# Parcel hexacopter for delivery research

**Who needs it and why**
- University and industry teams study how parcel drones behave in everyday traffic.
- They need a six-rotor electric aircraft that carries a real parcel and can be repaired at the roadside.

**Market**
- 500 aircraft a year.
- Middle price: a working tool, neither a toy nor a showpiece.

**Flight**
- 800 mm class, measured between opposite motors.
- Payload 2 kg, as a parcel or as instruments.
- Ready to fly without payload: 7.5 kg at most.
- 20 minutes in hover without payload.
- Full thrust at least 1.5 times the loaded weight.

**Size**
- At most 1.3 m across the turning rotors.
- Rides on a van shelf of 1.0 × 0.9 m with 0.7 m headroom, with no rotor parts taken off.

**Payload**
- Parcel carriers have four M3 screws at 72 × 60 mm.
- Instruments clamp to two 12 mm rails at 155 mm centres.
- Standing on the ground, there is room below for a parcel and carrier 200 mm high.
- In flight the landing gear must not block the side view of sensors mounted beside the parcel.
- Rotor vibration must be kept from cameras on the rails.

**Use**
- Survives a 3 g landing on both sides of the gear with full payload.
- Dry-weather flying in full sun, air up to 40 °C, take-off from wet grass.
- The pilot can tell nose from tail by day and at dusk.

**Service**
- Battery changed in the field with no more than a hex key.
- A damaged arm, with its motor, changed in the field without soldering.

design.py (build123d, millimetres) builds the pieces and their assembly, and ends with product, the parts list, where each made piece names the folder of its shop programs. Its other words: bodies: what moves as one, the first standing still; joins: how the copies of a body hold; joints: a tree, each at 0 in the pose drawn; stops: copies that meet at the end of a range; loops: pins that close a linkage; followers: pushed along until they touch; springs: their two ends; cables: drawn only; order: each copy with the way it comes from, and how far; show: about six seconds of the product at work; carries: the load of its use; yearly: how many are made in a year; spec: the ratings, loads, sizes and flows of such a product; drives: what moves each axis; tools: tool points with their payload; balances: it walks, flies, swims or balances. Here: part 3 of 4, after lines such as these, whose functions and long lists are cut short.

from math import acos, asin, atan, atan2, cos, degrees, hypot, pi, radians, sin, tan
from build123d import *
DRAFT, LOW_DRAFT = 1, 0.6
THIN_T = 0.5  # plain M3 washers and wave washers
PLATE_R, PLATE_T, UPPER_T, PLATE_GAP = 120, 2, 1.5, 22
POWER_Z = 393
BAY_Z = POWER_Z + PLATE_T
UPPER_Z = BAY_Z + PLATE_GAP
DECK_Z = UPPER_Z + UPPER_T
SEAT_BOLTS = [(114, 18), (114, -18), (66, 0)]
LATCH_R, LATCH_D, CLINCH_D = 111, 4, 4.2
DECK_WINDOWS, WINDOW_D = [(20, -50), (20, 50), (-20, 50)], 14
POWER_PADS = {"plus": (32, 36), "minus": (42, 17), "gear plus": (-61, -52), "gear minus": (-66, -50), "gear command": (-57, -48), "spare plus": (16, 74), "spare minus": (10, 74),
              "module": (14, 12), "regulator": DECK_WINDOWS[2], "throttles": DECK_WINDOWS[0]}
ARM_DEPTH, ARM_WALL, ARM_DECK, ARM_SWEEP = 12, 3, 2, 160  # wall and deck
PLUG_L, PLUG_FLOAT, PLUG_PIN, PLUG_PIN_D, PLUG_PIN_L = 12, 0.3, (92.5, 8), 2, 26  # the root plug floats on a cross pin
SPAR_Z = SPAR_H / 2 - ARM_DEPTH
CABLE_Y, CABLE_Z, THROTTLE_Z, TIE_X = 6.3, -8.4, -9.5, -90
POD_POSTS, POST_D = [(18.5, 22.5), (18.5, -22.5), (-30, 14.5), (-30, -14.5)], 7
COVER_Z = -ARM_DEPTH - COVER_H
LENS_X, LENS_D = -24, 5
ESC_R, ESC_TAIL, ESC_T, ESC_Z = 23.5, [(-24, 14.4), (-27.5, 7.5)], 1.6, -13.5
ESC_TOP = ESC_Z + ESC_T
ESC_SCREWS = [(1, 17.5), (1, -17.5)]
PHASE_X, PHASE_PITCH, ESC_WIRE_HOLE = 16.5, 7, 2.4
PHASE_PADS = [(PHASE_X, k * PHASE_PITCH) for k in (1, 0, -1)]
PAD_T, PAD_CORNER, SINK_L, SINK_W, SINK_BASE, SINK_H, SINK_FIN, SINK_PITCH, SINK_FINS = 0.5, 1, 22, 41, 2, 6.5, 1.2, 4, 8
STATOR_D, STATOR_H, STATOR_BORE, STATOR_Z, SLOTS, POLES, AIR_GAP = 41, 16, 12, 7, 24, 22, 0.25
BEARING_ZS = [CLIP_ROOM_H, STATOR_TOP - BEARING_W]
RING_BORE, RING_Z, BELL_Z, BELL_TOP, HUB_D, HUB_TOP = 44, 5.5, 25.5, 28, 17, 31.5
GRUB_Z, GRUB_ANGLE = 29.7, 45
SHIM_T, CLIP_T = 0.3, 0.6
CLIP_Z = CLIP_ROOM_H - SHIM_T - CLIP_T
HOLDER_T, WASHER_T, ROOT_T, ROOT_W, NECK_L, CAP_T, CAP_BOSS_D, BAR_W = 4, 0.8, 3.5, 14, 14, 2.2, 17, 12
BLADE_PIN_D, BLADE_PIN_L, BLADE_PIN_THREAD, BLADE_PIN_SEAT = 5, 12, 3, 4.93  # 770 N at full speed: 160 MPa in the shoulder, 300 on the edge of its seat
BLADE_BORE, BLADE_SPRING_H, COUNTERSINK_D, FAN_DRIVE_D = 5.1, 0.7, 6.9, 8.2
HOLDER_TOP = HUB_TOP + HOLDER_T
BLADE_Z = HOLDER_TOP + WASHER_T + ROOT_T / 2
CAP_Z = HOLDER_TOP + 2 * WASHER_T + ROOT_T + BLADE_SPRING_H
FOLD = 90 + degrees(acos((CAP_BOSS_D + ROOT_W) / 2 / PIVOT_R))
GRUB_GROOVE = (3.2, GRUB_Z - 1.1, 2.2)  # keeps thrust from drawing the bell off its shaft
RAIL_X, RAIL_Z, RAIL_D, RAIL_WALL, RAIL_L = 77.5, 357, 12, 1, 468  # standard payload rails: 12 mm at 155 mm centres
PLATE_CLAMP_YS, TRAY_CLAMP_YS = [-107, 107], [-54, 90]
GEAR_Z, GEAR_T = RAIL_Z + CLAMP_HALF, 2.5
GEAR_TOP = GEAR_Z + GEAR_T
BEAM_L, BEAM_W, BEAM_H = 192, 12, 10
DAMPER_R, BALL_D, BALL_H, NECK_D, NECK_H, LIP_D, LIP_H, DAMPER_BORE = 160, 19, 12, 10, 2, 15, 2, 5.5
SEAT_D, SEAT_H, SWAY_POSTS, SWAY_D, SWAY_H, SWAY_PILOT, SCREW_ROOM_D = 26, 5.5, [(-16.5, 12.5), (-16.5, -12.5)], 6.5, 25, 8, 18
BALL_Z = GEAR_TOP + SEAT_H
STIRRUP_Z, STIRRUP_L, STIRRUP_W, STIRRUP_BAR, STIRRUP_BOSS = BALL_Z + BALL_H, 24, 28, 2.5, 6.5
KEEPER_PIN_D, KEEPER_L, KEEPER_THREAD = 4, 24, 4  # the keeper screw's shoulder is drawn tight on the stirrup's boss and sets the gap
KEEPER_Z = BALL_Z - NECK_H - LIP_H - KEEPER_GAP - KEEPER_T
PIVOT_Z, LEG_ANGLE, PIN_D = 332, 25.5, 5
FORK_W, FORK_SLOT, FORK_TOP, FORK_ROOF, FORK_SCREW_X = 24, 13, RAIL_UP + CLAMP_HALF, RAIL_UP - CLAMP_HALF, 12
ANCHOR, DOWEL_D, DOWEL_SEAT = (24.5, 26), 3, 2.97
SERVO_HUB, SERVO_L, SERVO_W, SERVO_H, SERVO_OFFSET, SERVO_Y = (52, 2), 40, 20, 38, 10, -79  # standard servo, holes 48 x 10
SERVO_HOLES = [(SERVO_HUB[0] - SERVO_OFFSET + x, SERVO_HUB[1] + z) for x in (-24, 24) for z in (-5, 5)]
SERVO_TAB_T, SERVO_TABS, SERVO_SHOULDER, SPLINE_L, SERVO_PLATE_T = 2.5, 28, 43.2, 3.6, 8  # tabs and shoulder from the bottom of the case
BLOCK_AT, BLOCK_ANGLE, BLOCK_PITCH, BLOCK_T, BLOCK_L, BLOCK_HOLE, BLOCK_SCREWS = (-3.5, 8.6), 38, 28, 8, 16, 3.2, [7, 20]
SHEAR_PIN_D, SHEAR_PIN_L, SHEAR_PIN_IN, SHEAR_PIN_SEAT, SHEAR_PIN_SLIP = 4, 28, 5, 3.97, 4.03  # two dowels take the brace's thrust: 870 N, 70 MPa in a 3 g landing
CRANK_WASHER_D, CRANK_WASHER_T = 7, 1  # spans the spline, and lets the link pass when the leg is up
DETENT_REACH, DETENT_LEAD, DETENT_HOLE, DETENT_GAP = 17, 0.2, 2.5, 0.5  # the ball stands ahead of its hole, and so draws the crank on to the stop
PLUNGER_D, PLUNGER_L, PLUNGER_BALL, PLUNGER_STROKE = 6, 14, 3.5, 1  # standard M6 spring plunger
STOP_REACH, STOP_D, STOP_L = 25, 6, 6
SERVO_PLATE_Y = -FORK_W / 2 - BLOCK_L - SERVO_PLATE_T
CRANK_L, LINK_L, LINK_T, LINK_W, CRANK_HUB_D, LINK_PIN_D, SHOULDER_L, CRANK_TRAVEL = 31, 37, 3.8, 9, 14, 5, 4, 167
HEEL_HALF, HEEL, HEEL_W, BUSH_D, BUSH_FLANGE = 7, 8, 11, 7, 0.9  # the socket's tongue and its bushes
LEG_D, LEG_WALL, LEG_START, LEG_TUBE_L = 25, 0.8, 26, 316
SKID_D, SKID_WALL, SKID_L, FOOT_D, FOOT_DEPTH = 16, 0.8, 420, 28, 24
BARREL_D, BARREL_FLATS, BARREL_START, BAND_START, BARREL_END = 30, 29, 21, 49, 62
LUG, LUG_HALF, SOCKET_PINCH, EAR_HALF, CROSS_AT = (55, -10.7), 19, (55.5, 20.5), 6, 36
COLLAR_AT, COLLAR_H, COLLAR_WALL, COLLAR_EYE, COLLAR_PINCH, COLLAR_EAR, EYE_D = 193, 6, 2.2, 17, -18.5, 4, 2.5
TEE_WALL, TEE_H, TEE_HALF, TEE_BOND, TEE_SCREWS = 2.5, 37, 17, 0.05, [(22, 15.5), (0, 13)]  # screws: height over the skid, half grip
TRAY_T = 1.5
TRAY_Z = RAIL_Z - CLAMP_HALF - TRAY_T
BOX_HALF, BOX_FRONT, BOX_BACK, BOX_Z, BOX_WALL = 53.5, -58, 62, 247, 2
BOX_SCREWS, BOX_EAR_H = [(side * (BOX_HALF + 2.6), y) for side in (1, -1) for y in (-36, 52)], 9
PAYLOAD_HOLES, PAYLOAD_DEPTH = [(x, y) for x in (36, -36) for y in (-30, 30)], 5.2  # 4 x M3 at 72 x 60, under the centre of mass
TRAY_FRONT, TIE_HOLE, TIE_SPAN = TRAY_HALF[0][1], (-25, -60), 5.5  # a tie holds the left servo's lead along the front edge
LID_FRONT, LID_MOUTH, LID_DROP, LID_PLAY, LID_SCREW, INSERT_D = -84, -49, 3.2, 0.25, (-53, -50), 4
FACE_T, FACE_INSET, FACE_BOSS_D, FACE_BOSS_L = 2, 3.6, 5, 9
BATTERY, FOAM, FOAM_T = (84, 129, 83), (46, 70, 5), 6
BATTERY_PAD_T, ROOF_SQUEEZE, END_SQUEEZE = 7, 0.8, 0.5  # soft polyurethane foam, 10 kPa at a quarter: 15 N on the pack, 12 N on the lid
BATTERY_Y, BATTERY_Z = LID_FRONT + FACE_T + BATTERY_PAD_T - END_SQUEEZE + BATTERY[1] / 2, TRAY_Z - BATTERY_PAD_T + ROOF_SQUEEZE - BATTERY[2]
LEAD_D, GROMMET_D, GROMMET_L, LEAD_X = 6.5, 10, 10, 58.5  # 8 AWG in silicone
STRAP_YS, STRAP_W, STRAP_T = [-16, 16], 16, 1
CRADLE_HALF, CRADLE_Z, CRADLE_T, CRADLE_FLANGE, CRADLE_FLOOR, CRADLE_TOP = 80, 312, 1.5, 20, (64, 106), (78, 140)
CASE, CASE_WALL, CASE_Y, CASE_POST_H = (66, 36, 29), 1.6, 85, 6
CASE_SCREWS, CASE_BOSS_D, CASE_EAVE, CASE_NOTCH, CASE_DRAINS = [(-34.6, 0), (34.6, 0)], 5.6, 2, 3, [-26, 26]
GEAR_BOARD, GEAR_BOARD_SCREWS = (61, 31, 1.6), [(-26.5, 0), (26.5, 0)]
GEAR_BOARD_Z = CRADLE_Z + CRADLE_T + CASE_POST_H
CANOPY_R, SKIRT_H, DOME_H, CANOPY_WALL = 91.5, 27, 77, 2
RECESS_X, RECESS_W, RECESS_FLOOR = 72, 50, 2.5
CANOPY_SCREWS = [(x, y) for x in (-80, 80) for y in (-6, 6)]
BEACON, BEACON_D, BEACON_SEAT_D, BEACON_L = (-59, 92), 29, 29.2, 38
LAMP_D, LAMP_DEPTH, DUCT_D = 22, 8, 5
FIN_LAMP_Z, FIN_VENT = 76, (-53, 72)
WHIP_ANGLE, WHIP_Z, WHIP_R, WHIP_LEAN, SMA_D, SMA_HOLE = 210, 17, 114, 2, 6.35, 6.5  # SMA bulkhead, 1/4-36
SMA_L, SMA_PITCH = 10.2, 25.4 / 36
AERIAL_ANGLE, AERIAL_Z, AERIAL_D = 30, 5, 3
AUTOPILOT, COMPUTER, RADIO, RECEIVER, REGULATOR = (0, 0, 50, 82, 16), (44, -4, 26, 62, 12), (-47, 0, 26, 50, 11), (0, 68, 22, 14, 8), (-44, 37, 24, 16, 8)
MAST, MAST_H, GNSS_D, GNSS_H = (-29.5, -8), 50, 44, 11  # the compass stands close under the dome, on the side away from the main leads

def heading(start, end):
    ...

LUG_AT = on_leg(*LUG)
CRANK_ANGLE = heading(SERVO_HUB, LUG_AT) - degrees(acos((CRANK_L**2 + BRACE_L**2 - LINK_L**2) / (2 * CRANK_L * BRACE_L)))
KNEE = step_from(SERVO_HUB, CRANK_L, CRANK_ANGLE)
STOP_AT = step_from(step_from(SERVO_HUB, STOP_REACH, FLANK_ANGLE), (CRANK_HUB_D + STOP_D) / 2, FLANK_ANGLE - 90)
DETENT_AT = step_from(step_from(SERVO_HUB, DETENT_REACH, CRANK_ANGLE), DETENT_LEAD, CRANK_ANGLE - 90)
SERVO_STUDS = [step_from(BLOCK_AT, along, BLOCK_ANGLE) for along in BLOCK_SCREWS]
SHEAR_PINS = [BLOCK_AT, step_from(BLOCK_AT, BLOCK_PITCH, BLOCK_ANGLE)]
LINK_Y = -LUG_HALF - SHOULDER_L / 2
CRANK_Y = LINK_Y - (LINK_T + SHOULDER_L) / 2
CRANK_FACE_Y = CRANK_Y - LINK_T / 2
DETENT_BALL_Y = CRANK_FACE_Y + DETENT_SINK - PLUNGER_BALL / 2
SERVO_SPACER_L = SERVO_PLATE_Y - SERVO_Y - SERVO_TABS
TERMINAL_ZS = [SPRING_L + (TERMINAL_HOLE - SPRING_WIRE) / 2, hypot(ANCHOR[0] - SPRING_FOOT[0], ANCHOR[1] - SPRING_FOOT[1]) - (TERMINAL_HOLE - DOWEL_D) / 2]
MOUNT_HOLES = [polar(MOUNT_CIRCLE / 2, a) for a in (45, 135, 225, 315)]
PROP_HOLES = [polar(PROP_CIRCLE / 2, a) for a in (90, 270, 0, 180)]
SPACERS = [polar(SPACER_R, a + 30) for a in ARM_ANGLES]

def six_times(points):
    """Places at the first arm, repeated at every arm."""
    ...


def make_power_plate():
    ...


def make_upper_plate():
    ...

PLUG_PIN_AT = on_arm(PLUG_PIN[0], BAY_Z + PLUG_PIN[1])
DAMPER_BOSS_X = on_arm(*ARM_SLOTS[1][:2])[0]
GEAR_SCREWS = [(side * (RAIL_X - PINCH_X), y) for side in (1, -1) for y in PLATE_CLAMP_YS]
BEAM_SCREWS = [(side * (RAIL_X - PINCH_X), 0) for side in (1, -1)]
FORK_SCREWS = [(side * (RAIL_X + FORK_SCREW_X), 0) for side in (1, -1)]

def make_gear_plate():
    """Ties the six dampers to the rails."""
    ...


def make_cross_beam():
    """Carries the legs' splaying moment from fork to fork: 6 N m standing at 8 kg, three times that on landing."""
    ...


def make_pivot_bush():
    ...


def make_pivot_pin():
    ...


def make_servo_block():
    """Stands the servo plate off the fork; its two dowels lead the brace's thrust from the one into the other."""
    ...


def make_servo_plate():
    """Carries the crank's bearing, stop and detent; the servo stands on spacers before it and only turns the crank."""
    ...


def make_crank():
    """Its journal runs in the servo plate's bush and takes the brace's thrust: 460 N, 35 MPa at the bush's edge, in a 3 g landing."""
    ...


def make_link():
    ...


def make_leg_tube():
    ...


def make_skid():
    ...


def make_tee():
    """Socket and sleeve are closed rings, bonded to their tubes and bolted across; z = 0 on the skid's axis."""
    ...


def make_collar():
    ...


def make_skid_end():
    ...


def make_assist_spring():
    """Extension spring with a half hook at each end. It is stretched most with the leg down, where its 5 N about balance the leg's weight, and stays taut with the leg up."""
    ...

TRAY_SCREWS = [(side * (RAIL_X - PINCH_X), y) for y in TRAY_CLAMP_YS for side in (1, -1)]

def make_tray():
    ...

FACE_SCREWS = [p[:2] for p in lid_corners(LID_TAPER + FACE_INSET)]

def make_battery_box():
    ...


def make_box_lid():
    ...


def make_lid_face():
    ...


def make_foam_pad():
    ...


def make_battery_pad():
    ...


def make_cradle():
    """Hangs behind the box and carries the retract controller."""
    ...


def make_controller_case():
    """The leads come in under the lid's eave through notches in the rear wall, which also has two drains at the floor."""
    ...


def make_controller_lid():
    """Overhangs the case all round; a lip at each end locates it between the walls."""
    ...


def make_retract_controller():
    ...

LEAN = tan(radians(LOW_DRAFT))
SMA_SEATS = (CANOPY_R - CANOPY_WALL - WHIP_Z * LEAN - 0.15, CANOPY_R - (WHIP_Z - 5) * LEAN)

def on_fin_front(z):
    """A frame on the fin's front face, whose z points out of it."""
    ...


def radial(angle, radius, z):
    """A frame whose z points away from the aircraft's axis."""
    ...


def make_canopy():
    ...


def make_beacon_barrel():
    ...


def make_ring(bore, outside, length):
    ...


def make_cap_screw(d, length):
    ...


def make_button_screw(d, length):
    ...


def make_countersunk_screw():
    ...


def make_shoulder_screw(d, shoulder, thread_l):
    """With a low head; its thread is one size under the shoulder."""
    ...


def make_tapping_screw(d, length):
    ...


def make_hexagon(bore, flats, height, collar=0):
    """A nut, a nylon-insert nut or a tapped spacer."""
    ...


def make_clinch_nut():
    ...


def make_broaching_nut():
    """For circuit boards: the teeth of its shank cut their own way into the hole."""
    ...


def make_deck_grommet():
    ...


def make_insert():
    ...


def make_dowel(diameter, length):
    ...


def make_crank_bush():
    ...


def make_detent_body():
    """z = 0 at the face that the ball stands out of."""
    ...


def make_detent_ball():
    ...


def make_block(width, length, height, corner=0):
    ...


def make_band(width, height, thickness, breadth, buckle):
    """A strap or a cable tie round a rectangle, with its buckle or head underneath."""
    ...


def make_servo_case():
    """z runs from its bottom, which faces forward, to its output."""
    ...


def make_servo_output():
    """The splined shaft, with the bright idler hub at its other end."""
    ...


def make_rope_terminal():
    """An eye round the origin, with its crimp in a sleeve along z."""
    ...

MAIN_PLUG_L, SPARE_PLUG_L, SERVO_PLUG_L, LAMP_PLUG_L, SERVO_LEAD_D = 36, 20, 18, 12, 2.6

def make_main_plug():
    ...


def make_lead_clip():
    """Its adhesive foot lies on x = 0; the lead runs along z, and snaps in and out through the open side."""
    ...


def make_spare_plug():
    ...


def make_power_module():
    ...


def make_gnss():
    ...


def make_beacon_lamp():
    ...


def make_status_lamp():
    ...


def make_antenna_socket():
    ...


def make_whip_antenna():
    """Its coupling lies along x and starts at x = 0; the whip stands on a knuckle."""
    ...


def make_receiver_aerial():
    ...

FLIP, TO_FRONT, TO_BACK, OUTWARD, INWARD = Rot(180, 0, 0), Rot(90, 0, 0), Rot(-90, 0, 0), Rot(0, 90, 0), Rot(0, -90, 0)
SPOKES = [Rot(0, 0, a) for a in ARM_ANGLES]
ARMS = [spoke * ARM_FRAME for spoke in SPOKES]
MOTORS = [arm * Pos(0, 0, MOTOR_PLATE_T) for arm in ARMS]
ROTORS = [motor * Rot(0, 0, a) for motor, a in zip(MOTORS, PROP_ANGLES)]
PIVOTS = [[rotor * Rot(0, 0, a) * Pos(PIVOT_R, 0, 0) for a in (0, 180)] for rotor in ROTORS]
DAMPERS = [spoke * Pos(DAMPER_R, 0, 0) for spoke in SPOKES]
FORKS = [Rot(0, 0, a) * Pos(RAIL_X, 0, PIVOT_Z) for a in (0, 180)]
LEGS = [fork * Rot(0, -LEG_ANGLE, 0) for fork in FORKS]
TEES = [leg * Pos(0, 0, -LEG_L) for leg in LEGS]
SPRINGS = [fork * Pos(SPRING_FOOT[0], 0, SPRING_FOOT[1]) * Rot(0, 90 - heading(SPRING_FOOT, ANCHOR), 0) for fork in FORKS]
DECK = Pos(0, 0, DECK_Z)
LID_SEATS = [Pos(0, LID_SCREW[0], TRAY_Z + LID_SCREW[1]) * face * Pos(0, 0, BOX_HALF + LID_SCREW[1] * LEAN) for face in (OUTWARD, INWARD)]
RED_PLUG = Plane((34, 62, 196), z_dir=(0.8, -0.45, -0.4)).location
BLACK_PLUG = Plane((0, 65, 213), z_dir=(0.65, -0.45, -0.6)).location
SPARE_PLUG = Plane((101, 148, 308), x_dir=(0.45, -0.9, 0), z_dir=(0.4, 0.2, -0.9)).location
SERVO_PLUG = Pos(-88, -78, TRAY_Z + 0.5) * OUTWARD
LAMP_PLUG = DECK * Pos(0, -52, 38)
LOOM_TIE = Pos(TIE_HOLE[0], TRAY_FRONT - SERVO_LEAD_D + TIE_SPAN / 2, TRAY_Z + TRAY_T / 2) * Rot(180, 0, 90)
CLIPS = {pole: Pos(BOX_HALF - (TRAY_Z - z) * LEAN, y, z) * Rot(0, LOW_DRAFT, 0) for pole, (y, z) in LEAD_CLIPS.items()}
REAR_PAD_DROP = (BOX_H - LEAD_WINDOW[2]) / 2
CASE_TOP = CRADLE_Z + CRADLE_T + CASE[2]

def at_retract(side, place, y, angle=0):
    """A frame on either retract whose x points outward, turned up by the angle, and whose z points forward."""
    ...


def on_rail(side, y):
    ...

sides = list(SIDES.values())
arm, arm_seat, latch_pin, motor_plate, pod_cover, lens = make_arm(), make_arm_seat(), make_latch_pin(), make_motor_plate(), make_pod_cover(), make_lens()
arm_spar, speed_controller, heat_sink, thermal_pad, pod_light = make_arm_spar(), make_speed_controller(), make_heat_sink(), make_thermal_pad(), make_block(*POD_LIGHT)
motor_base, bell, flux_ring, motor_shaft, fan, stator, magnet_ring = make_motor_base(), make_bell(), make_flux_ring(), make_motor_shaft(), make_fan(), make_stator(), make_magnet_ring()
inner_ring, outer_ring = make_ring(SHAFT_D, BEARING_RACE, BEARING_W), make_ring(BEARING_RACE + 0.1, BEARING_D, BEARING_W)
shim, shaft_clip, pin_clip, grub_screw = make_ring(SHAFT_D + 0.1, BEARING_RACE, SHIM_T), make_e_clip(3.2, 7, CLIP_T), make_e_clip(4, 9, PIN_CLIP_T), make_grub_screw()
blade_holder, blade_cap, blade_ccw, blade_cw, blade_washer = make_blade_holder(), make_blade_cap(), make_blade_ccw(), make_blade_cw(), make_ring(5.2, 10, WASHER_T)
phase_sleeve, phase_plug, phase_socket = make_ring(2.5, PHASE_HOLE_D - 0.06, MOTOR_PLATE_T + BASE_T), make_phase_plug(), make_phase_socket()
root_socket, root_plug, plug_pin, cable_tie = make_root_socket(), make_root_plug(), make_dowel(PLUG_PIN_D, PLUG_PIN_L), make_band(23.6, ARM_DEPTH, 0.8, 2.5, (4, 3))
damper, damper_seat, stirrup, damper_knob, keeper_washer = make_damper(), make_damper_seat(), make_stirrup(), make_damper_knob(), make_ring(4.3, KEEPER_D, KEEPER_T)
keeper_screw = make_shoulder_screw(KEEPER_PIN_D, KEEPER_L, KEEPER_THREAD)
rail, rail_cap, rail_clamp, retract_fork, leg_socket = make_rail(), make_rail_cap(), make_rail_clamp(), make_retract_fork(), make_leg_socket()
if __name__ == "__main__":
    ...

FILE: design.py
    pivot_bush, pivot_pin, anchor_pin, servo_plate, servo_block = make_pivot_bush(), make_pivot_pin(), make_dowel(DOWEL_D, FORK_W), make_servo_plate(), make_servo_block()
    shear_pin, crank_bush, crank_washer, servo_spacer = make_dowel(SHEAR_PIN_D, SHEAR_PIN_L), make_crank_bush(), make_ring(3.2, CRANK_WASHER_D, CRANK_WASHER_T), make_ring(3.2, 6, SERVO_SPACER_L)
    detent_body, detent_ball, broaching_nut, deck_grommet = make_detent_body(), make_detent_ball(), make_broaching_nut(), make_deck_grommet()

    servo_case, servo_output, crank, link, shoulder_screw = make_servo_case(), make_servo_output(), make_crank(), make_link(), make_shoulder_screw(LINK_PIN_D, SHOULDER_L, 4)
    stop_post, washer_m3, wave_washer = make_ring(3.2, STOP_D, STOP_L), make_ring(3.2, 7, THIN_T), make_ring(4.3, 9, THIN_T)
    blade_screw, blade_nut, blade_spring = make_shoulder_screw(BLADE_PIN_D, BLADE_PIN_L, BLADE_PIN_THREAD), make_hexagon(4, 7, 2), make_ring(5.3, 9.5, BLADE_SPRING_H)
    leg_tube, skid, tee, collar, skid_end, assist_spring = make_leg_tube(), make_skid(), make_tee(), make_collar(), make_skid_end(), make_assist_spring()
    battery_pad, main_plug, beacon_lamp, rope_terminal = make_battery_pad(), make_main_plug(), make_beacon_lamp(), make_rope_terminal()
    lead_clip, lead_boot = make_lead_clip(), make_ring(LEAD_D, GROMMET_D, GROMMET_L)
    strap = make_band(2 * BOX_HALF, TRAY_Z + TRAY_T - BOX_Z, STRAP_T, STRAP_W, (40, 3))
    spacer, clinch_nut, nut_m3, nut_m25 = make_hexagon(3, 5.5, PLATE_GAP), make_clinch_nut(), make_hexagon(3, 5.5, 2.4, 1.6), make_hexagon(2.5, 5, 2, 0.75)
    button = {length: make_button_screw(3, length) for length in (6, 8, 12, 16, 20, 25, 30)}
    cap = {length: make_cap_screw(3, length) for length in (12, 18, 30, 35)}
    small_cap = {length: make_cap_screw(2.5, length) for length in (12, 35)}
    small_button, holder_screw, insert = make_button_screw(2.5, 30), make_countersunk_screw(), make_insert()
    tapping = {size: make_tapping_screw(*size) for size in ((2.2, 6.5), (2.2, 9.5), (2.9, 9.5))}

    assembly = Compound(children=[
        Pos(0, 0, GEAR_Z) * make_gear_plate(),  # Gear plate-1
        Pos(0, 0, GEAR_TOP + BEAM_H / 2) * make_cross_beam(),  # Cross beam-1
        Pos(0, 0, POWER_Z) * make_power_plate(),  # Power plate-1
        Pos(0, 0, UPPER_Z) * make_upper_plate(),  # Upper plate-1
        *[Pos(x, y, UPPER_Z + UPPER_T / 2) * deck_grommet for x, y in DECK_WINDOWS],  # Deck grommet
        *[s * Pos(0, 0, UPPER_Z) * FLIP * arm_seat for s in SPOKES],  # Arm seat
        *[Pos(x, y, DECK_Z) * small_button for x, y in six_times(SEAT_BOLTS)],  # Seat bolt
        *[Pos(x, y, POWER_Z) * FLIP * nut_m25 for x, y in six_times(SEAT_BOLTS)],  # Seat nut
        *[Pos(x, y, BAY_Z) * spacer for x, y in SPACERS],  # Plate spacer
        *[Pos(x, y, POWER_Z) * FLIP * button[8] for x, y in SPACERS],  # Spacer screw
        *[Pos(x, y, DECK_Z) * button[8] for x, y in SPACERS],  # Spacer screw
        *[s * Pos(0, 0, BAY_Z) * root_socket for s in SPOKES],  # Root socket
        *[s * Pos(0, 0, BAY_Z) * root_plug for s in SPOKES],  # Root plug
        *[a * Pos(PLUG_PIN_AT[0], PLUG_PIN_L / 2, PLUG_PIN_AT[1]) * TO_FRONT * plug_pin for a in ARMS],  # Plug pin
        *[s * Pos(LATCH_R, 0, DECK_Z + THIN_T) * latch_pin for s in SPOKES],  # Latch pin
        *[s * Pos(LATCH_R, 0, DECK_Z) * wave_washer for s in SPOKES],  # Latch washer
        *[s * Pos(LATCH_R, 0, POWER_Z) * FLIP * broaching_nut for s in SPOKES],  # Latch nut
        *[a * arm for a in ARMS],  # Arm
        *[a * Pos(DAMPER_BOSS_X, 0, SPAR_Z) * arm_spar for a in ARMS],  # Arm spar
        *[a * Pos(TIE_X, 0, -ARM_DEPTH / 2) * Rot(0, 0, 90) * cable_tie for a in ARMS],  # Cable tie
        *[a * motor_plate for a in ARMS],  # Motor plate
        *[a * Pos(0, 0, COVER_Z) * pod_cover for a in ARMS[:4]],  # Black pod cover
        *[a * Pos(0, 0, COVER_Z) * pod_cover for a in ARMS[4:]],  # Red pod cover
        *[a * Pos(LENS_X, 0, COVER_Z) * lens for a in ARMS[:4]],  # Green lens
        *[a * Pos(LENS_X, 0, COVER_Z) * lens for a in ARMS[4:]],  # Red lens
        *[a * Pos(x, y, COVER_Z) * FLIP * button[30] for a in ARMS for x, y in POD_POSTS],  # Pod bolt
        *[m * Pos(x, y, 0) * nut_m3 for m in MOTORS for x, y in POD_POSTS],  # Pod nut
        *[a * Pos(0, 0, ESC_TOP) * FLIP * speed_controller for a in ARMS],  # Speed controller
        *[a * Pos(LENS_X, 0, ESC_Z) * FLIP * pod_light for a in ARMS],  # Pod light
        *[a * Pos(PHASE_X, 0, ESC_TOP) * phase_socket for a in ARMS],  # Phase socket
        *[a * Pos(PHASE_X, 0, 0) * phase_plug for a in ARMS],  # Phase plug
        *[a * Pos(ESC_SCREWS[0][0], 0, ESC_TOP) * thermal_pad for a in ARMS],  # Thermal pad
        *[a * Pos(ESC_SCREWS[0][0], 0, ESC_TOP + PAD_T) * heat_sink for a in ARMS],  # Heat sink
        *[a * Pos(x, y, ESC_TOP + PAD_T + SINK_BASE) * tapping[2.2, 9.5] for a in ARMS for x, y in ESC_SCREWS],  # Sink screw
        *[m * motor_base for m in MOTORS],  # Motor base
        *[a * Pos(x, y, 0) * FLIP * button[6] for a in ARMS for x, y in MOUNT_HOLES],  # Motor screw
        *[a * Pos(x, y, 0) * phase_sleeve for a in ARMS for x, y in PHASE_PADS],  # Phase sleeve
        *[m * Pos(0, 0, STATOR_Z) * stator for m in MOTORS],  # Stator
        *[m * Pos(0, 0, z) * outer_ring for m in MOTORS for z in BEARING_ZS],  # Bearing outer ring
        *[m * Pos(0, 0, z) * inner_ring for m in MOTORS for z in BEARING_ZS],  # Bearing inner ring
        *[r * motor_shaft for r in ROTORS],  # Motor shaft
        *[r * Pos(0, 0, CLIP_Z + CLIP_T) * shim for r in ROTORS],  # Shim
        *[r * Pos(0, 0, CLIP_Z) * shaft_clip for r in ROTORS],  # Shaft clip
        *[r * bell for r in ROTORS],  # Bell
        *[r * radial(GRUB_ANGLE, GRUB_GROOVE[0] / 2 + 6, GRUB_Z) * grub_screw for r in ROTORS],  # Grub screw
        *[r * Pos(0, 0, RING_Z) * flux_ring for r in ROTORS],  # Flux ring
        *[r * Pos(0, 0, STATOR_Z) * magnet_ring for r in ROTORS],  # Magnet ring
        *[r * Pos(0, 0, BELL_TOP) * fan for r in ROTORS],  # Fan
        *[r * Pos(0, 0, HUB_TOP) * blade_holder for r in ROTORS],  # Blade holder
        *[r * Pos(x, y, HOLDER_TOP - 0.09) * holder_screw for r in ROTORS for x, y in PROP_HOLES[2:]],  # Holder screw
        *[p * Pos(0, 0, BLADE_Z) * blade_ccw for pair in PIVOTS[0::2] for p in pair],  # Blade CCW
        *[p * Pos(0, 0, BLADE_Z) * blade_cw for pair in PIVOTS[1::2] for p in pair],  # Blade CW
        *[p * Pos(0, 0, z) * blade_washer for pair in PIVOTS for z in (HOLDER_TOP, BLADE_Z + ROOT_T / 2) for p in pair],  # Blade washer
        *[p * Pos(0, 0, BLADE_Z + ROOT_T / 2 + WASHER_T) * blade_spring for pair in PIVOTS for p in pair],  # Blade spring
        *[r * Pos(0, 0, CAP_Z) * blade_cap for r in ROTORS[:4]],  # Black blade cap
        *[r * Pos(0, 0, CAP_Z) * blade_cap for r in ROTORS[4:]],  # Red blade cap
        *[p * Pos(0, 0, HUB_TOP) * FLIP * blade_screw for pair in PIVOTS for p in pair],  # Blade screw
        *[p * Pos(0, 0, CAP_Z + CAP_T) * blade_nut for pair in PIVOTS for p in pair],  # Blade nut
        *[r * Pos(x, y, CAP_Z + CAP_T) * button[16] for r in ROTORS for x, y in PROP_HOLES[:2]],  # Hub screw
        *[d * Pos(0, 0, GEAR_TOP) * damper_seat for d in DAMPERS],  # Damper seat
        *[d * Pos(x, y, GEAR_Z) * FLIP * tapping[2.9, 9.5] for d in DAMPERS for x, y in SWAY_POSTS],  # Damper seat screw
        *[d * Pos(0, 0, BALL_Z + BALL_H / 2) * damper for d in DAMPERS],  # Damper
        *[d * Pos(0, 0, STIRRUP_Z) * stirrup for d in DAMPERS],  # Stirrup
        *[d * Pos(0, 0, KEEPER_Z) * keeper_washer for d in DAMPERS],  # Keeper washer
        *[d * Pos(0, 0, KEEPER_Z) * FLIP * keeper_screw for d in DAMPERS],  # Keeper screw
        *[d * Pos(0, 0, DECK_Z + THIN_T) * damper_knob for d in DAMPERS],  # Damper knob
        *[d * Pos(0, 0, DECK_Z) * wave_washer for d in DAMPERS],  # Knob washer
        *[on_rail(s, 0) * TO_FRONT * Pos(0, 0, -RAIL_L / 2) * rail for s in sides],  # Rail
        *[Pos(s * RAIL_X, 0, RAIL_Z) * end * Pos(0, 0, RAIL_L / 2) * rail_cap for end in (TO_FRONT, TO_BACK) for s in sides],  # Rail cap
        *[on_rail(s, y) * rail_clamp for y in PLATE_CLAMP_YS for s in sides],  # Rail clamp
        *[on_rail(s, y) * FLIP * rail_clamp for y in TRAY_CLAMP_YS for s in sides],  # Rail clamp
        *[Pos(x, y, GEAR_TOP) * cap[18] for x, y in GEAR_SCREWS],  # Clamp screw
        *[Pos(x, y, TRAY_Z) * FLIP * button[16] for x, y in TRAY_SCREWS[:2]],  # Tray screw
        *[Pos(x, y, TRAY_Z - CRADLE_T) * FLIP * cap[18] for x, y in TRAY_SCREWS[2:]],  # Cradle screw
        *[f * retract_fork for f in FORKS],  # Retract fork
        *[Pos(x, y, GEAR_TOP + BEAM_H) * cap[18] for x, y in FORK_SCREWS],  # Fork screw
        *[Pos(x, y, GEAR_TOP + BEAM_H) * cap[30] for x, y in BEAM_SCREWS],  # Beam screw
        *[at_retract(s, ANCHOR, FORK_W / 2) * anchor_pin for s in sides],  # Anchor pin
        *[at_retract(s, (0, 0), FORK_W / 2) * FLIP * pivot_pin for s in sides],  # Pivot pin
        *[at_retract(s, (0, 0), -FORK_W / 2 - 0.05, 180) * pin_clip for s in sides],  # Pivot clip
        *[Pos(s * RAIL_X, SERVO_PLATE_Y + SERVO_PLATE_T / 2, PIVOT_Z) * Rot(0, 0, 90 - 90 * s) * TO_FRONT * servo_plate for s in sides],  # Servo plate
        *[at_retract(s, BLOCK_AT, -FORK_W / 2, BLOCK_ANGLE) * servo_block for s in sides],  # Servo block
        *[at_retract(s, p, SHEAR_PIN_IN - FORK_W / 2) * shear_pin for s in sides for p in SHEAR_PINS],  # Shear pin
        *[at_retract(s, SERVO_HUB, SERVO_PLATE_Y + SERVO_PLATE_T) * FLIP * crank_bush for s in sides],  # Crank bush
        *[at_retract(s, DETENT_AT, CRANK_FACE_Y - DETENT_GAP) * FLIP * detent_body for s in sides],  # Detent body
        *[at_retract(s, DETENT_AT, DETENT_BALL_Y) * detent_ball for s in sides],  # Detent ball
        *[at_retract(s, STOP_AT, SERVO_PLATE_Y + SERVO_PLATE_T) * FLIP * stop_post for s in sides],  # Stop post
        *[at_retract(s, STOP_AT, SERVO_PLATE_Y + SERVO_PLATE_T + STOP_L) * FLIP * button[12] for s in sides],  # Stop screw
        *[at_retract(s, p, SERVO_PLATE_Y) * cap[30] for s in sides for p in SERVO_STUDS],  # Servo plate screw
        *[at_retract(s, SERVO_HUB, SERVO_Y) * FLIP * servo_case for s in sides],  # Servo case
        *[at_retract(s, SERVO_HUB, SERVO_Y, CRANK_ANGLE) * FLIP * servo_output for s in sides],  # Servo output
        *[at_retract(s, p, SERVO_PLATE_Y) * servo_spacer for s in sides for p in SERVO_HOLES],  # Servo spacer
        *[at_retract(s, p, SERVO_Y + SERVO_TABS - SERVO_TAB_T) * button[25] for s in sides for p in SERVO_HOLES],  # Servo screw
        *[at_retract(s, SERVO_HUB, CRANK_Y, CRANK_ANGLE) * crank for s in sides],  # Crank
        *[at_retract(s, SERVO_HUB, CRANK_Y + LINK_T / 2) * FLIP * crank_washer for s in sides],  # Crank washer
        *[at_retract(s, SERVO_HUB, CRANK_Y + LINK_T / 2 + CRANK_WASHER_T) * FLIP * button[16] for s in sides],  # Crank screw
        *[at_retract(s, KNEE, LINK_Y, heading(KNEE, LUG_AT)) * link for s in sides],  # Link
        *[at_retract(s, KNEE, CRANK_Y - SHOULDER_L / 2) * shoulder_screw for s in sides],  # Knee screw
        *[at_retract(s, LUG_AT, LINK_Y - SHOULDER_L / 2) * shoulder_screw for s in sides],  # Lug screw
        *[g * leg_socket for g in LEGS],  # Leg socket
        *[g * face * Pos(0, 0, HEEL_W / 2) * pivot_bush for g in LEGS for face in (TO_FRONT, TO_BACK)],  # Pivot bush
        *[g * Pos(SOCKET_PINCH[1], -EAR_HALF, -SOCKET_PINCH[0]) * TO_FRONT * cap[12] for g in LEGS],  # Socket screw
        *[g * Pos(0, -BARREL_FLATS / 2 - THIN_T, -CROSS_AT) * TO_FRONT * cap[35] for g in LEGS],  # Cross bolt
        *[g * Pos(0, 0, -CROSS_AT) * face * Pos(0, 0, BARREL_FLATS / 2) * washer_m3 for g in LEGS for face in (TO_FRONT, TO_BACK)],  # Cross washer
        *[g * Pos(0, BARREL_FLATS / 2 + THIN_T, -CROSS_AT) * TO_BACK * nut_m3 for g in LEGS],  # Cross nut
        *[g * Pos(0, 0, -LEG_START) * FLIP * leg_tube for g in LEGS],  # Leg tube
        *[g * Pos(0, 0, -COLLAR_AT) * collar for g in LEGS],  # Collar
        *[g * Pos(COLLAR_PINCH, -COLLAR_EAR, -COLLAR_AT) * TO_FRONT * small_cap[12] for g in LEGS],  # Collar screw
        *[g * Pos(COLLAR_PINCH, COLLAR_EAR, -COLLAR_AT) * TO_BACK * nut_m25 for g in LEGS],  # Collar nut
        *[s * Rot(0, 0, 90) * assist_spring for s in SPRINGS],  # Assist spring
        *[s * Pos(0, 0, TERMINAL_ZS[0]) * rope_terminal for s in SPRINGS],  # Spring terminal
        *[s * Pos(0, 0, TERMINAL_ZS[1]) * FLIP * rope_terminal for s in SPRINGS],  # Anchor terminal
        *[t * tee for t in TEES],  # Tee
        *[t * Pos(TEE_SCREWS[0][1], 0, TEE_SCREWS[0][0]) * OUTWARD * small_cap[35] for t in TEES],  # Tee bolt
        *[t * Pos(TEE_SCREWS[1][1], 0, TEE_SCREWS[1][0]) * OUTWARD * small_button for t in TEES],  # Skid bolt
        *[t * Pos(-grip, 0, z) * INWARD * nut_m25 for t in TEES for z, grip in TEE_SCREWS],  # Tee nut
        *[t * TO_FRONT * Pos(0, 0, -SKID_L / 2) * skid for t in TEES],  # Skid
        *[t * end * Pos(0, 0, SKID_L / 2 - FOOT_DEPTH) * skid_end for t in TEES for end in (TO_FRONT, TO_BACK)],  # Skid end
        Pos(0, 0, TRAY_Z) * make_tray(),  # Tray-1
        Pos(0, 0, TRAY_Z) * make_battery_box(),  # Battery box-1
        *[Pos(x, y, BOX_Z) * FLIP * insert for x, y in PAYLOAD_HOLES],  # Payload insert
        *[Pos(x, y, TRAY_Z + TRAY_T) * tapping[2.9, 9.5] for x, y in BOX_SCREWS],  # Box screw
        Pos(0, 0, TRAY_Z) * make_box_lid(),  # Box lid-1
        Pos(0, LID_FRONT + FACE_T, TRAY_Z) * TO_FRONT * make_lid_face(),  # Lid face-1
        *[Pos(x, LID_FRONT, TRAY_Z + z) * TO_FRONT * tapping[2.2, 9.5] for x, z in FACE_SCREWS],  # Face screw
        *[seat * button[6] for seat in LID_SEATS],  # Lid screw
        *[seat * Pos(0, 0, -BOX_WALL - LID_PLAY) * insert for seat in LID_SEATS],  # Lid insert
        Pos(0, BATTERY_Y, BATTERY_Z) * make_block(*BATTERY, 3),  # Battery-1
        Pos(0, LID_FRONT + FACE_T, BATTERY_Z + BATTERY[2] / 2) * TO_BACK * battery_pad,  # Battery pad-1
        Pos(0, BOX_BACK - BOX_WALL - REAR_PAD_DROP * LEAN, TRAY_Z - REAR_PAD_DROP) * Rot(90 - LOW_DRAFT, 0, 90) * battery_pad,  # Battery pad-2
        Pos(0, 0, TRAY_Z - BATTERY_PAD_T) * battery_pad,  # Battery pad-3
        *[Pos(0, y, (TRAY_Z + TRAY_T + BOX_Z) / 2) * strap for y in STRAP_YS],  # Strap
        RED_PLUG * main_plug,  # Red main plug-1
        BLACK_PLUG * main_plug,  # Black main plug-1
        SPARE_PLUG * make_spare_plug(),  # Spare plug-1
        SERVO_PLUG * make_block(4, 8, SERVO_PLUG_L, 1),  # Servo plug-1
        LOOM_TIE * make_band(TIE_SPAN, SERVO_LEAD_D, 0.8, 2.5, (4, 3)),  # Loom tie-1
        Pos(0, 0, CRADLE_Z) * make_cradle(),  # Cradle-1
        Pos(0, CASE_Y, CRADLE_Z + CRADLE_T) * make_controller_case(),  # Controller case-1
        Pos(0, CASE_Y, GEAR_BOARD_Z) * make_retract_controller(),  # Retract controller-1
        *[Pos(x, CASE_Y + y, GEAR_BOARD_Z + GEAR_BOARD[2]) * tapping[2.2, 6.5] for x, y in GEAR_BOARD_SCREWS],  # Board screw
        Pos(0, CASE_Y, CASE_TOP) * make_controller_lid(),  # Controller lid-1
        *[Pos(x, CASE_Y + y, CASE_TOP + CASE_WALL) * tapping[2.2, 6.5] for x, y in CASE_SCREWS],  # Case screw
        Pos(*POWER_PADS["plus"], POWER_Z) * make_power_module(),  # Power module-1
        *[Pos(*POWER_PADS[pole], POWER_Z) * FLIP * lead_boot for pole in CLIPS],  # Lead grommet
        *[place * lead_clip for place in CLIPS.values()],  # Lead clip
        DECK * make_foam_pad(),  # Foam pad-1
        DECK * Pos(*AUTOPILOT[:2], FOAM_T) * make_block(*AUTOPILOT[2:], 6),  # Autopilot-1
        DECK * Pos(*COMPUTER[:2]) * make_block(*COMPUTER[2:], 3),  # Research computer-1
        DECK * Pos(*RADIO[:2]) * make_block(*RADIO[2:], 2),  # Telemetry radio-1
        DECK * Pos(*RECEIVER[:2]) * make_block(*RECEIVER[2:], 2),  # Control receiver-1
        DECK * Pos(*REGULATOR[:2]) * make_block(*REGULATOR[2:], 2),  # Regulator-1
        DECK * Pos(*MAST) * make_hexagon(3, 5.5, MAST_H),  # Mast-1
        Pos(*MAST, UPPER_Z) * FLIP * button[8],  # Mast screw-1
        DECK * Pos(*MAST, MAST_H) * make_gnss(),  # Navigation module-1
        DECK * make_canopy(),  # Canopy-1
        *[DECK * Pos(x, y, RECESS_FLOOR) * button[6] for x, y in CANOPY_SCREWS],  # Canopy screw
        *[Pos(x, y, UPPER_Z) * FLIP * clinch_nut for x, y in CANOPY_SCREWS],  # Canopy nut
        DECK * Pos(0, *BEACON) * OUTWARD * make_beacon_barrel(),  # Beacon barrel-1
        DECK * Pos(0, BEACON[0], BEACON[1] - BEACON_D / 2 + 0.25) * make_ring(4, DUCT_D - 0.06, 4),  # Beacon sleeve-1
        *[DECK * Pos(0, *BEACON) * face * Pos(0, 0, BEACON_L / 2) * beacon_lamp for face in (OUTWARD, INWARD)],  # Beacon lamp
        DECK * Pos(on_fin_front(BEACON[1]).position) * TO_FRONT * button[20],  # Beacon screw-1
        DECK * on_fin_front(FIN_LAMP_Z) * Pos(0, 0, -CANOPY_WALL - 1) * make_status_lamp(),  # Status lamp-1
        LAMP_PLUG * make_block(10, 4, LAMP_PLUG_L, 1),  # Canopy plug-1
        DECK * radial(WHIP_ANGLE, SMA_SEATS[0], WHIP_Z) * make_antenna_socket(),  # Antenna socket-1
        DECK * radial(WHIP_ANGLE, SMA_SEATS[1], WHIP_Z) * make_hexagon(SMA_D, 9, 2),  # Antenna nut-1
        DECK * Rot(0, 0, WHIP_ANGLE) * Pos(SMA_SEATS[1] + 3, 0, WHIP_Z) * make_whip_antenna(),  # Whip antenna-1
        DECK * Rot(0, 0, AERIAL_ANGLE) * Pos(CANOPY_R, 0, AERIAL_Z) * make_receiver_aerial(),  # Receiver aerial-1
    ])


# ---------------------------------------------------------------- pieces

NYLON, ALUMINIUM, LAMINATE = "PA6-GF30", "aluminium 6061-T6", "phenolic laminate"
SHEET = TUBE = "aluminium 6061-T6"
BLACK, ANODISED, CARBON, STEEL = "#1d1d1f plastic", "#1f2023 anodised aluminium", "#2a2b2d anodised aluminium", "stainless steel"


def made(folder, material, finish, **more):
    return {"folder": folder, "material": material, "finish": finish, **more}


def unit(name, finish, grams, **more):
    return {"bought": name, "finish": finish, "grams": grams, **more}


def standard(name, *pieces, finish="blackened steel"):
    return {piece: {"bought": name, "finish": finish} for piece in pieces}


def thread(male, d, pitch, start, end):
    return [{"male": male, "d": d, "pitch": pitch, "from": list(start), "to": list(end)}]

MOTOR_KIT = "frameless brushless outrunner motor 4116, 400 rpm/V, 22.2 V 500 W: wound stator and 22-pole magnet ring"
SERVO = "standard servo 40 x 20 x 38, 6 V, 2 N m, metal gears 300:1, potentiometer, 180 degrees, idler hub"
SERVO_TIP = SERVO_SHOULDER + SPLINE_L
PLUNGER = "spring plunger M6 x 14 with 3.5 mm ball and locking patch, 11 to 18 N over 1 mm"

# Screws in tapped metal are set with thread locker; bolts have nylon-insert nuts, and what a hand turns has a wave washer.
pieces = {
    "Gear plate": made("gear_plate", SHEET, CARBON),
    "Cross beam": made("cross_beam", ALUMINIUM, ANODISED),
    "Power plate": made("power_plate", "FR4", "#4a4236 plastic"),
    "Upper plate": made("upper_plate", SHEET, CARBON),
    "Arm seat": made("arm_seat", NYLON, BLACK),
    "Latch pin": made("latch_pin", "aluminium 7075-T6", ANODISED, threads=thread(True, 3, 0.5, (0, 0, -29), (0, 0, -23.5))),
    "Arm": made("arm", NYLON, "#262626 plastic"),
    "Arm spar": made("arm_spar", "aluminium 6063-T6", ANODISED),
    "Motor plate": made("motor_plate", ALUMINIUM, ANODISED),
    "Black pod cover": made("pod_cover", "PC", BLACK),
    "Red pod cover": made("pod_cover", "PC", "#c4202c plastic"),
    "Green lens": made("lens", "PC", "#35e05a plastic"),
    "Red lens": made("lens", "PC", "#ff4a32 plastic"),
    "Speed controller": made("speed_controller", "FR4", BLACK),
    "Thermal pad": made("thermal_pad", "silicone", "grey plastic"),
    "Heat sink": made("heat_sink", "aluminium 6063-T6", ANODISED),
    "Motor base": made("motor_base", ALUMINIUM, ANODISED),
    "Motor shaft": made("motor_shaft", "stainless steel 420", STEEL),
    "Bell": made("bell", ALUMINIUM, ANODISED),
    "Flux ring": made("flux_ring", "mild steel S235", "#55535b nickel steel"),
    "Fan": made("fan", NYLON, BLACK),
    "Blade holder": made("blade_holder", "aluminium 7075-T6", ANODISED),
    "Blade CCW": made("blade_ccw", NYLON, "#303236 plastic"),
    "Blade CW": made("blade_cw", NYLON, "#303236 plastic"),
    "Black blade cap": made("blade_cap", NYLON, BLACK),
    "Red blade cap": made("blade_cap", NYLON, "#c4202c plastic"),
    "Damper seat": made("damper_seat", NYLON, BLACK),
    "Damper": made("damper", "silicone", "#78b6dc plastic"),
    "Stirrup": made("stirrup", "aluminium 6063-T6", ANODISED),
    "Damper knob": made("damper_knob", "aluminium 7075-T6", ANODISED, threads=thread(True, 3, 0.5, (0, 0, -23.8), (0, 0, -17))),
    "Rail": made("rail", TUBE, CARBON),
    "Rail clamp": made("rail_clamp", ALUMINIUM, ANODISED),
    "Retract fork": made("retract_fork", ALUMINIUM, ANODISED),
    "Pivot pin": made("pivot_pin", "stainless steel 420", STEEL),
    "Pivot bush": made("pivot_bush", "phosphor bronze", "bronze"),
    "Servo block": made("servo_block", ALUMINIUM, ANODISED),
    "Servo plate": made("servo_plate", ALUMINIUM, ANODISED),
    "Crank": made("crank", ALUMINIUM, ANODISED),
    "Link": made("link", ALUMINIUM, ANODISED),
    "Leg socket": made("leg_socket", ALUMINIUM, ANODISED),
    "Leg tube": made("leg_tube", TUBE, CARBON),
    "Collar": made("collar", NYLON, BLACK),
    "Assist spring": made("assist_spring", "stainless spring steel 301", STEEL),
    "Tee": made("tee", NYLON, "#2a2a2a plastic"),
    "Skid": made("skid", TUBE, "#383735 anodised aluminium"),
    "Skid end": made("skid_end", "rubber EPDM", "#333230 plastic"),
    "Tray": made("tray", SHEET, CARBON),
    "Battery box": made("battery_box", "ASA", "#1b1e21 plastic"),
    "Box lid": made("box_lid", "ASA", "#1b1e21 plastic"),
    "Lid face": made("lid_face", LAMINATE, "#55544f plastic"),
    "Foam pad": made("foam_pad", "foam", "dark grey plastic"),
    "Battery pad": made("battery_pad", "foam", "dark grey plastic", flexible=True),
    "Cradle": made("cradle", "aluminium 5052-H32", ANODISED),
    "Controller case": made("controller_case", "PETG", BLACK),
    "Controller lid": made("controller_lid", "PETG", BLACK),
    "Retract controller": made("retract_controller", "FR4", "green plastic"),
    "Canopy": made("canopy", "ASA", "#ff9a1f plastic"),  # moulded with draft at this yearly number, where a single one is printed
    "Beacon barrel": made("beacon_barrel", ALUMINIUM, "aluminium"),
    "Stator": unit(MOTOR_KIT, "copper", 96),
    "Magnet ring": unit(MOTOR_KIT, "chrome", 18),
    "Servo case": unit(SERVO, "#2e2d2b plastic", 58),
    "Servo output": unit(SERVO, "aluminium", 8, threads=thread(False, 3, 0.5, (0, 0, SERVO_TIP - 0.2), (0, 0, SERVO_TIP - 8))),
    "Detent body": unit(PLUNGER, "blackened steel", 1.8, threads=thread(True, PLUNGER_D, 1, (0, 0, 0), (0, 0, -PLUNGER_L))),
    "Detent ball": unit(PLUNGER, STEEL, 0.2),
    "Crank bush": unit("flanged plain bush 12 x 14 x 9, steel-backed PTFE (ISO 3547)", STEEL, 3.8),
    "Battery": unit("high-energy lithium polymer battery pack 6S 22.2 V 18 Ah 10C with protection board and thermistor", "#30487a plastic", 1900),
    "Autopilot": unit("autopilot 5 V 2 W with gyros, accelerometers and barometer", "#3a3a3e plastic", 40),
    "Research computer": unit("cased single-board computer 5 V 3 W", "aluminium", 40),
    "Telemetry radio": unit("telemetry radio 900 MHz 5 V 1 W", "aluminium", 20),
    "Control receiver": unit("control receiver 2.4 GHz 5 V", BLACK, 5),
    "Regulator": unit("step-down regulator 22.2 V to 5 V 3 A", "#26529c plastic", 8),
    "Power module": unit("power module 22.2 V to 5 V 3 A with 150 A Hall current sensor", BLACK, 14),
    "Navigation module": unit("satellite receiver with compass 5 V", "white plastic", 26, threads=thread(True, 3, 0.5, (0, 0, 0), (0, 0, -6))),
    "Beacon lamp": unit("LED strobe lamp 22 mm 5 V 0.5 W", "clear", 5, material="PC"),
    "Pod light": unit("white chip LED 2835 3 V 0.5 W 60 lm", "white plastic", 0.02),
    "Antenna socket": unit("SMA bulkhead socket", "brass", 3, threads=thread(True, SMA_D, SMA_PITCH, (0, 0, 0), (0, 0, SMA_L))),
    "Antenna nut": unit("SMA bulkhead nut 1/4-36", "brass", 0.6, threads=thread(False, SMA_D, SMA_PITCH, (0, 0, 0), (0, 0, 2))),
    "Whip antenna": unit("whip antenna 900 MHz with SMA elbow", BLACK, 20, threads=thread(False, SMA_D, SMA_PITCH, (0, 0, 0), (5, 0, 0))),
    "Receiver aerial": unit("sleeve aerial 2.4 GHz", BLACK, 1),
    "Root socket": unit("board socket, 2 poles 60 A and 1 signal pole, gold-plated", BLACK, 7),
    "Root plug": unit("cable plug, 2 poles 60 A and 1 signal pole, gold-plated", BLACK, 4),
    "Phase socket": unit("board socket, 3 poles 40 A, 3.5 mm bullet contacts, gold-plated", BLACK, 3),
    "Phase plug": unit("cable plug, 3 poles 40 A, 3.5 mm bullet contacts, gold-plated", BLACK, 2),
    "Red main plug": unit("AS150 anti-spark plug and socket 150 A, red", "#8e1a20 plastic", 14),
    "Black main plug": unit("AS150 plug and socket 150 A, black", BLACK, 14),
    "Spare plug": unit("XT60 plug 60 A", "#f2a81d plastic", 4),
    "Servo plug": unit("servo extension plug and socket, 3 poles at 2.54 mm", BLACK, 1),
    "Canopy plug": unit("keyed wire-to-wire plug and socket, 6 poles at 1.25 mm", "white plastic", 0.5),
    "Phase sleeve": unit("silicone cable bush 2.5 x 3.2 x 6", "black rubber", 0.03, material="silicone"),
    "Beacon sleeve": unit("silicone cable bush 4 x 5 x 4", "black rubber", 0.03, material="silicone"),
    "Lead grommet": unit("silicone strain-relief grommet 6.5 x 10 x 10", "black rubber", 0.5, material="silicone"),
    "Deck grommet": unit("open rubber grommet 12 x 14 for 1.5 mm sheet", "black rubber", 0.4, material="rubber"),
    "Lead clip": unit("self-adhesive open cable clip for 6.5 mm", BLACK, 0.6, material="PA6"),
    "Blade washer": unit("acetal thrust washer 5.2 x 10 x 0.8", BLACK, 0.07, material="acetal (POM)"),
    "Blade spring": unit("wave spring 5.3 x 9.5 x 0.2, 1.5 high when free, 30 N at 0.7", "blackened steel", 0.08),
    "Cable tie": unit("cable tie 2.5 mm", BLACK, 0.3, material="PA6", flexible=True),
    "Loom tie": unit("short cable tie 2.5 mm", "white plastic", 0.1, material="PA6"),
    "Strap": unit("webbing battery strap 16 mm with buckle", "#131416 plastic", 9, material="fabric"),
    **{name: unit("crimp eye terminal 4.3 for 0.8 mm wire rope, sleeved", BLACK, 0.4) for name in ("Spring terminal", "Anchor terminal")},
    "Rail cap": unit("rubber end plug for 12 x 1 tube", "black rubber", 1.5, material="rubber"),
    "Plate spacer": unit("hexagon spacer M3 x 22, aluminium", ANODISED, 1.2, threads=thread(False, 3, 0.5, (0, 0, 0), (0, 0, PLATE_GAP))),
    "Mast": unit("hexagon spacer M3 x 50, aluminium", ANODISED, 2.7, threads=thread(False, 3, 0.5, (0, 0, 0), (0, 0, MAST_H))),
    "Stop post": unit("round spacer 6 x 3.2 x 6, aluminium", ANODISED, 0.3),
    "Servo spacer": unit("round spacer 6 x 3.2 x 15, aluminium", ANODISED, 0.8),
    "Latch nut": unit("broaching nut M3 for circuit boards, for a 4.2 hole", STEEL, 0.3, threads=thread(False, 3, 0.5, (0, 0, -1.5), (0, 0, 1.5))),
    "Plug pin": unit("coiled spring pin 2 x 26 (ISO 8750)", STEEL, 0.5),
    "Shim": unit("shim washer 4 x 5.6 x 0.3, brass", "brass", 0.03),
    "Keeper washer": unit("mudguard washer 4.3 x 15 x 1", "blackened steel", 1.3),
    "Keeper screw": unit("low-head shoulder screw 4 x 24, M3 x 4, steel 12.9", "blackened steel", 3.1, threads=thread(True, 3, 0.5, (0, 0, -KEEPER_L), (0, 0, -KEEPER_L - KEEPER_THREAD))),
    "Crank washer": unit("thick washer 3.2 x 7 x 1", STEEL, 0.24),
    **{name: unit("low-head shoulder screw 5 x 4, M4 x 4, hardened stainless", STEEL, 1.7, threads=thread(True, 4, 0.7, (0, 0, -SHOULDER_L), (0, 0, -SHOULDER_L - 4))) for name in ("Knee screw", "Lug screw")},
    "Blade screw": unit("low-head shoulder screw 5 x 12, M4 x 3, steel 12.9", "blackened steel", 2.8, threads=thread(True, 4, 0.7, (0, 0, -BLADE_PIN_L), (0, 0, -BLADE_PIN_L - BLADE_PIN_THREAD))),
    **standard("BEARING 684", "Bearing outer ring", "Bearing inner ring", finish=STEEL),
    **standard("LED 3", "Status lamp", finish="clear"),
    **standard("ISO4035 M4", "Blade nut"),
    **standard("DIN137 M4", "Latch washer", "Knob washer"),
    **standard("ISO7089 M3", "Cross washer"),
    **standard("INSERT M3x4", "Lid insert", "Payload insert", finish="brass"),
    **standard("DIN6799 3.2", "Shaft clip"),
    **standard("DIN6799 4", "Pivot clip"),
    **standard("ISO2338 3x24", "Anchor pin", finish=STEEL),
    **standard("ISO2338 4x28", "Shear pin", finish=STEEL),
    **standard("ISO4026 M2x6", "Grub screw"),
    **standard("CLINCH M3", "Canopy nut", finish=STEEL),
    **standard("ISO10511 M3", "Pod nut", "Cross nut"),
    **standard("ISO10511 M2.5", "Seat nut", "Collar nut", "Tee nut"),
    **standard("ISO7380 M2.5x30", "Seat bolt", "Skid bolt"),
    **standard("ISO7380 M3x6", "Motor screw", "Canopy screw", "Lid screw", finish=STEEL),
    **standard("ISO7380 M3x8", "Spacer screw", "Mast screw"),
    **standard("ISO10642 M3x8", "Holder screw"),
    **standard("ISO7380 M3x12", "Stop screw"),
    **standard("ISO7380 M3x16", "Hub screw", "Tray screw", "Crank screw"),
    **standard("ISO7380 M3x20", "Beacon screw"),
    **standard("ISO7380 M3x25", "Servo screw", finish=STEEL),
    **standard("ISO7380 M3x30", "Pod bolt"),
    **standard("ISO4762 M2.5x12", "Collar screw"),
    **standard("ISO4762 M2.5x35", "Tee bolt"),
    **standard("ISO4762 M3x12", "Socket screw"),
    **standard("ISO4762 M3x18", "Clamp screw", "Cradle screw", "Fork screw"),
    **standard("ISO4762 M3x30", "Beam screw", "Servo plate screw"),
    **standard("ISO4762 M3x35", "Cross bolt"),
    **standard("TAPPING 2.2x6.5", "Board screw", "Case screw"),
    **standard("TAPPING 2.2x9.5", "Sink screw", "Face screw"),
    **standard("TAPPING 2.9x9.5", "Damper seat screw", "Box screw"),
}

# ---------------------------------------------------------------- bodies, joints and joins

UP, DOWN, FRONT, BACK, RIGHT, LEFT = (0, 0, 1), (0, 0, -1), (0, -1, 0), (0, 1, 0), (1, 0, 0), (-1, 0, 0)


def point(frame, *place):
    return [round(v, 3) for v in (frame * Pos(*place)).position]


def way(frame, direction):
    return [round(v, 6) for v in (frame * Pos(*direction)).position - frame.position]


def copies(name, count, group=1):
    """The copies of a piece that belong to one arm or leg, where each has so many."""
    return [f"{name}-{(group - 1) * count + k + 1}" for k in range(count)]


def each(n, *names):
    return [f"{name}-{n}" for name in names]


def blades_of(n):
    return copies("Blade CCW" if n % 2 else "Blade CW", 2, (n + 1) // 2)


def cap_of(n):
    return f"Black blade cap-{n}" if n <= 4 else f"Red blade cap-{n - 4}"


def lens_of(n):
    return f"Green lens-{n}" if n <= 4 else f"Red lens-{n - 4}"


def cover_of(n):
    return f"Black pod cover-{n}" if n <= 4 else f"Red pod cover-{n - 4}"


def hinge(name, on, at, axis, **more):
    return {"name": name, "type": "hinge", "on": on, "moves": name, "at": at, "axis": list(axis), **more}


bodies, joints, drives, stops, loops, springs, followers = {"frame": ["Gear plate-1"]}, [], [], [], [], [], []
joins = [
    *[[nut, "Upper plate-1", "press"] for nut in copies("Canopy nut", 4)],
    *[[f"Rail cap-{k + 1}", f"Rail-{k % 2 + 1}", "press"] for k in range(4)],
    *[[f"Rail clamp-{k + 1}", f"Rail-{k % 2 + 1}", "clamp"] for k in range(8)],
    *[[taped, "Upper plate-1", "glue"] for taped in ("Foam pad-1", *each(1, "Research computer", "Telemetry radio", "Control receiver", "Regulator"))],  # double-sided tape, as under all pads and cases
    *[[lamp, "Beacon barrel-1", "glue"] for lamp in copies("Beacon lamp", 2)],
    *[[insert, "Box lid-1", "press"] for insert in copies("Lid insert", 2)],  # heat-set in the 4 mm hole that their maker asks for; their 4.6 mm knurl is drawn plain
    *[[insert, "Battery box-1", "press"] for insert in copies("Payload insert", 4)],
    *[[boot, "Power plate-1", "glue"] for boot in copies("Lead grommet", 2)],
    *[[clip, "Battery box-1", "glue"] for clip in copies("Lead clip", 2)],
    *[[band, "Battery box-1", "tie"] for band in copies("Strap", 2)],
    ["Autopilot-1", "Foam pad-1", "glue"],
    ["Battery pad-1", "Lid face-1", "glue"],
    ["Battery pad-2", "Battery box-1", "glue"],
    ["Battery pad-3", "Tray-1", "glue"],
    ["Loom tie-1", "Tray-1", "tie"],
    ["Power module-1", "Power plate-1", "glue"],
    ["Controller case-1", "Cradle-1", "glue"],
    ["Status lamp-1", "Canopy-1", "glue"],
    ["Beacon sleeve-1", "Beacon barrel-1", "glue"],
    ["Receiver aerial-1", "Canopy-1", "glue"],
]

for n, (motor, pair) in enumerate(zip(MOTORS, PIVOTS), 1):
    rotor = f"rotor {n}"
    bodies[rotor] = [*each(n, "Bell", "Motor shaft", "Shim", "Shaft clip", "Grub screw", "Flux ring", "Magnet ring", "Fan", "Blade holder"), cap_of(n),
                     *copies("Blade washer", 4, n), *[copy for name in ("Bearing inner ring", "Blade spring", "Blade screw", "Blade nut", "Holder screw", "Hub screw") for copy in copies(name, 2, n)]]
    joints.append(hinge(rotor, "frame", point(motor, 0, 0, STATOR_Z + STATOR_H / 2), way(motor, UP if n % 2 else DOWN)))
    drives.append({"joint": rotor, "by": each(n, "Stator", "Magnet ring"), "rated": 0.34, "peak": 0.55, "speed": 8880 * 6, "brake": False})  # speed without load
    for letter, pivot, copy, washer in zip("ab", pair, blades_of(n), copies("Blade washer", 4, n)):
        name = f"blade {n}{letter}"
        bodies[name] = [copy]
        joints.append(hinge(name, rotor, point(pivot, 0, 0, BLADE_Z), way(pivot, UP), range=[-FOLD, FOLD], holds_by=[washer, copy]))
        stops += [{"joint": name, "at": end, "between": [copy, cap_of(n)]} for end in (-FOLD, FOLD)]
    joins += [
        *[[ring, f"Motor base-{n}", "press"] for ring in copies("Bearing outer ring", 2, n)],
        *[[ring, f"Motor shaft-{n}", "press"] for ring in copies("Bearing inner ring", 2, n)],  # a push fit by hand; balls, shim and clip hold them along the shaft
        *[[sleeve, f"Motor base-{n}", "glue"] for sleeve in copies("Phase sleeve", 3, n)],
        [*each(n, "Stator", "Motor base"), "glue"],
        [*each(n, "Flux ring", "Bell"), "glue"],
        [*each(n, "Magnet ring", "Flux ring"), "glue"],
        *[[screw, f"Blade holder-{n}", "press"] for screw in copies("Blade screw", 2, n)],
        [*each(n, "Phase plug", "Motor plate"), "glue"],
        [*each(n, "Phase socket", "Speed controller"), "solder"],
        [*each(n, "Arm spar", "Arm"), "glue"],  # elastic two-part polyurethane along both flanks, on primed nylon
        [*each(n, "Plug pin", "Arm"), "press"],
        [*each(n, "Cable tie", "Arm"), "tie"],
        [lens_of(n), cover_of(n), "glue"],
        [*each(n, "Pod light", "Speed controller"), "solder"],
        [f"Root socket-{n}", "Power plate-1", "solder"],
        [f"Latch nut-{n}", "Power plate-1", "press"],
    ]
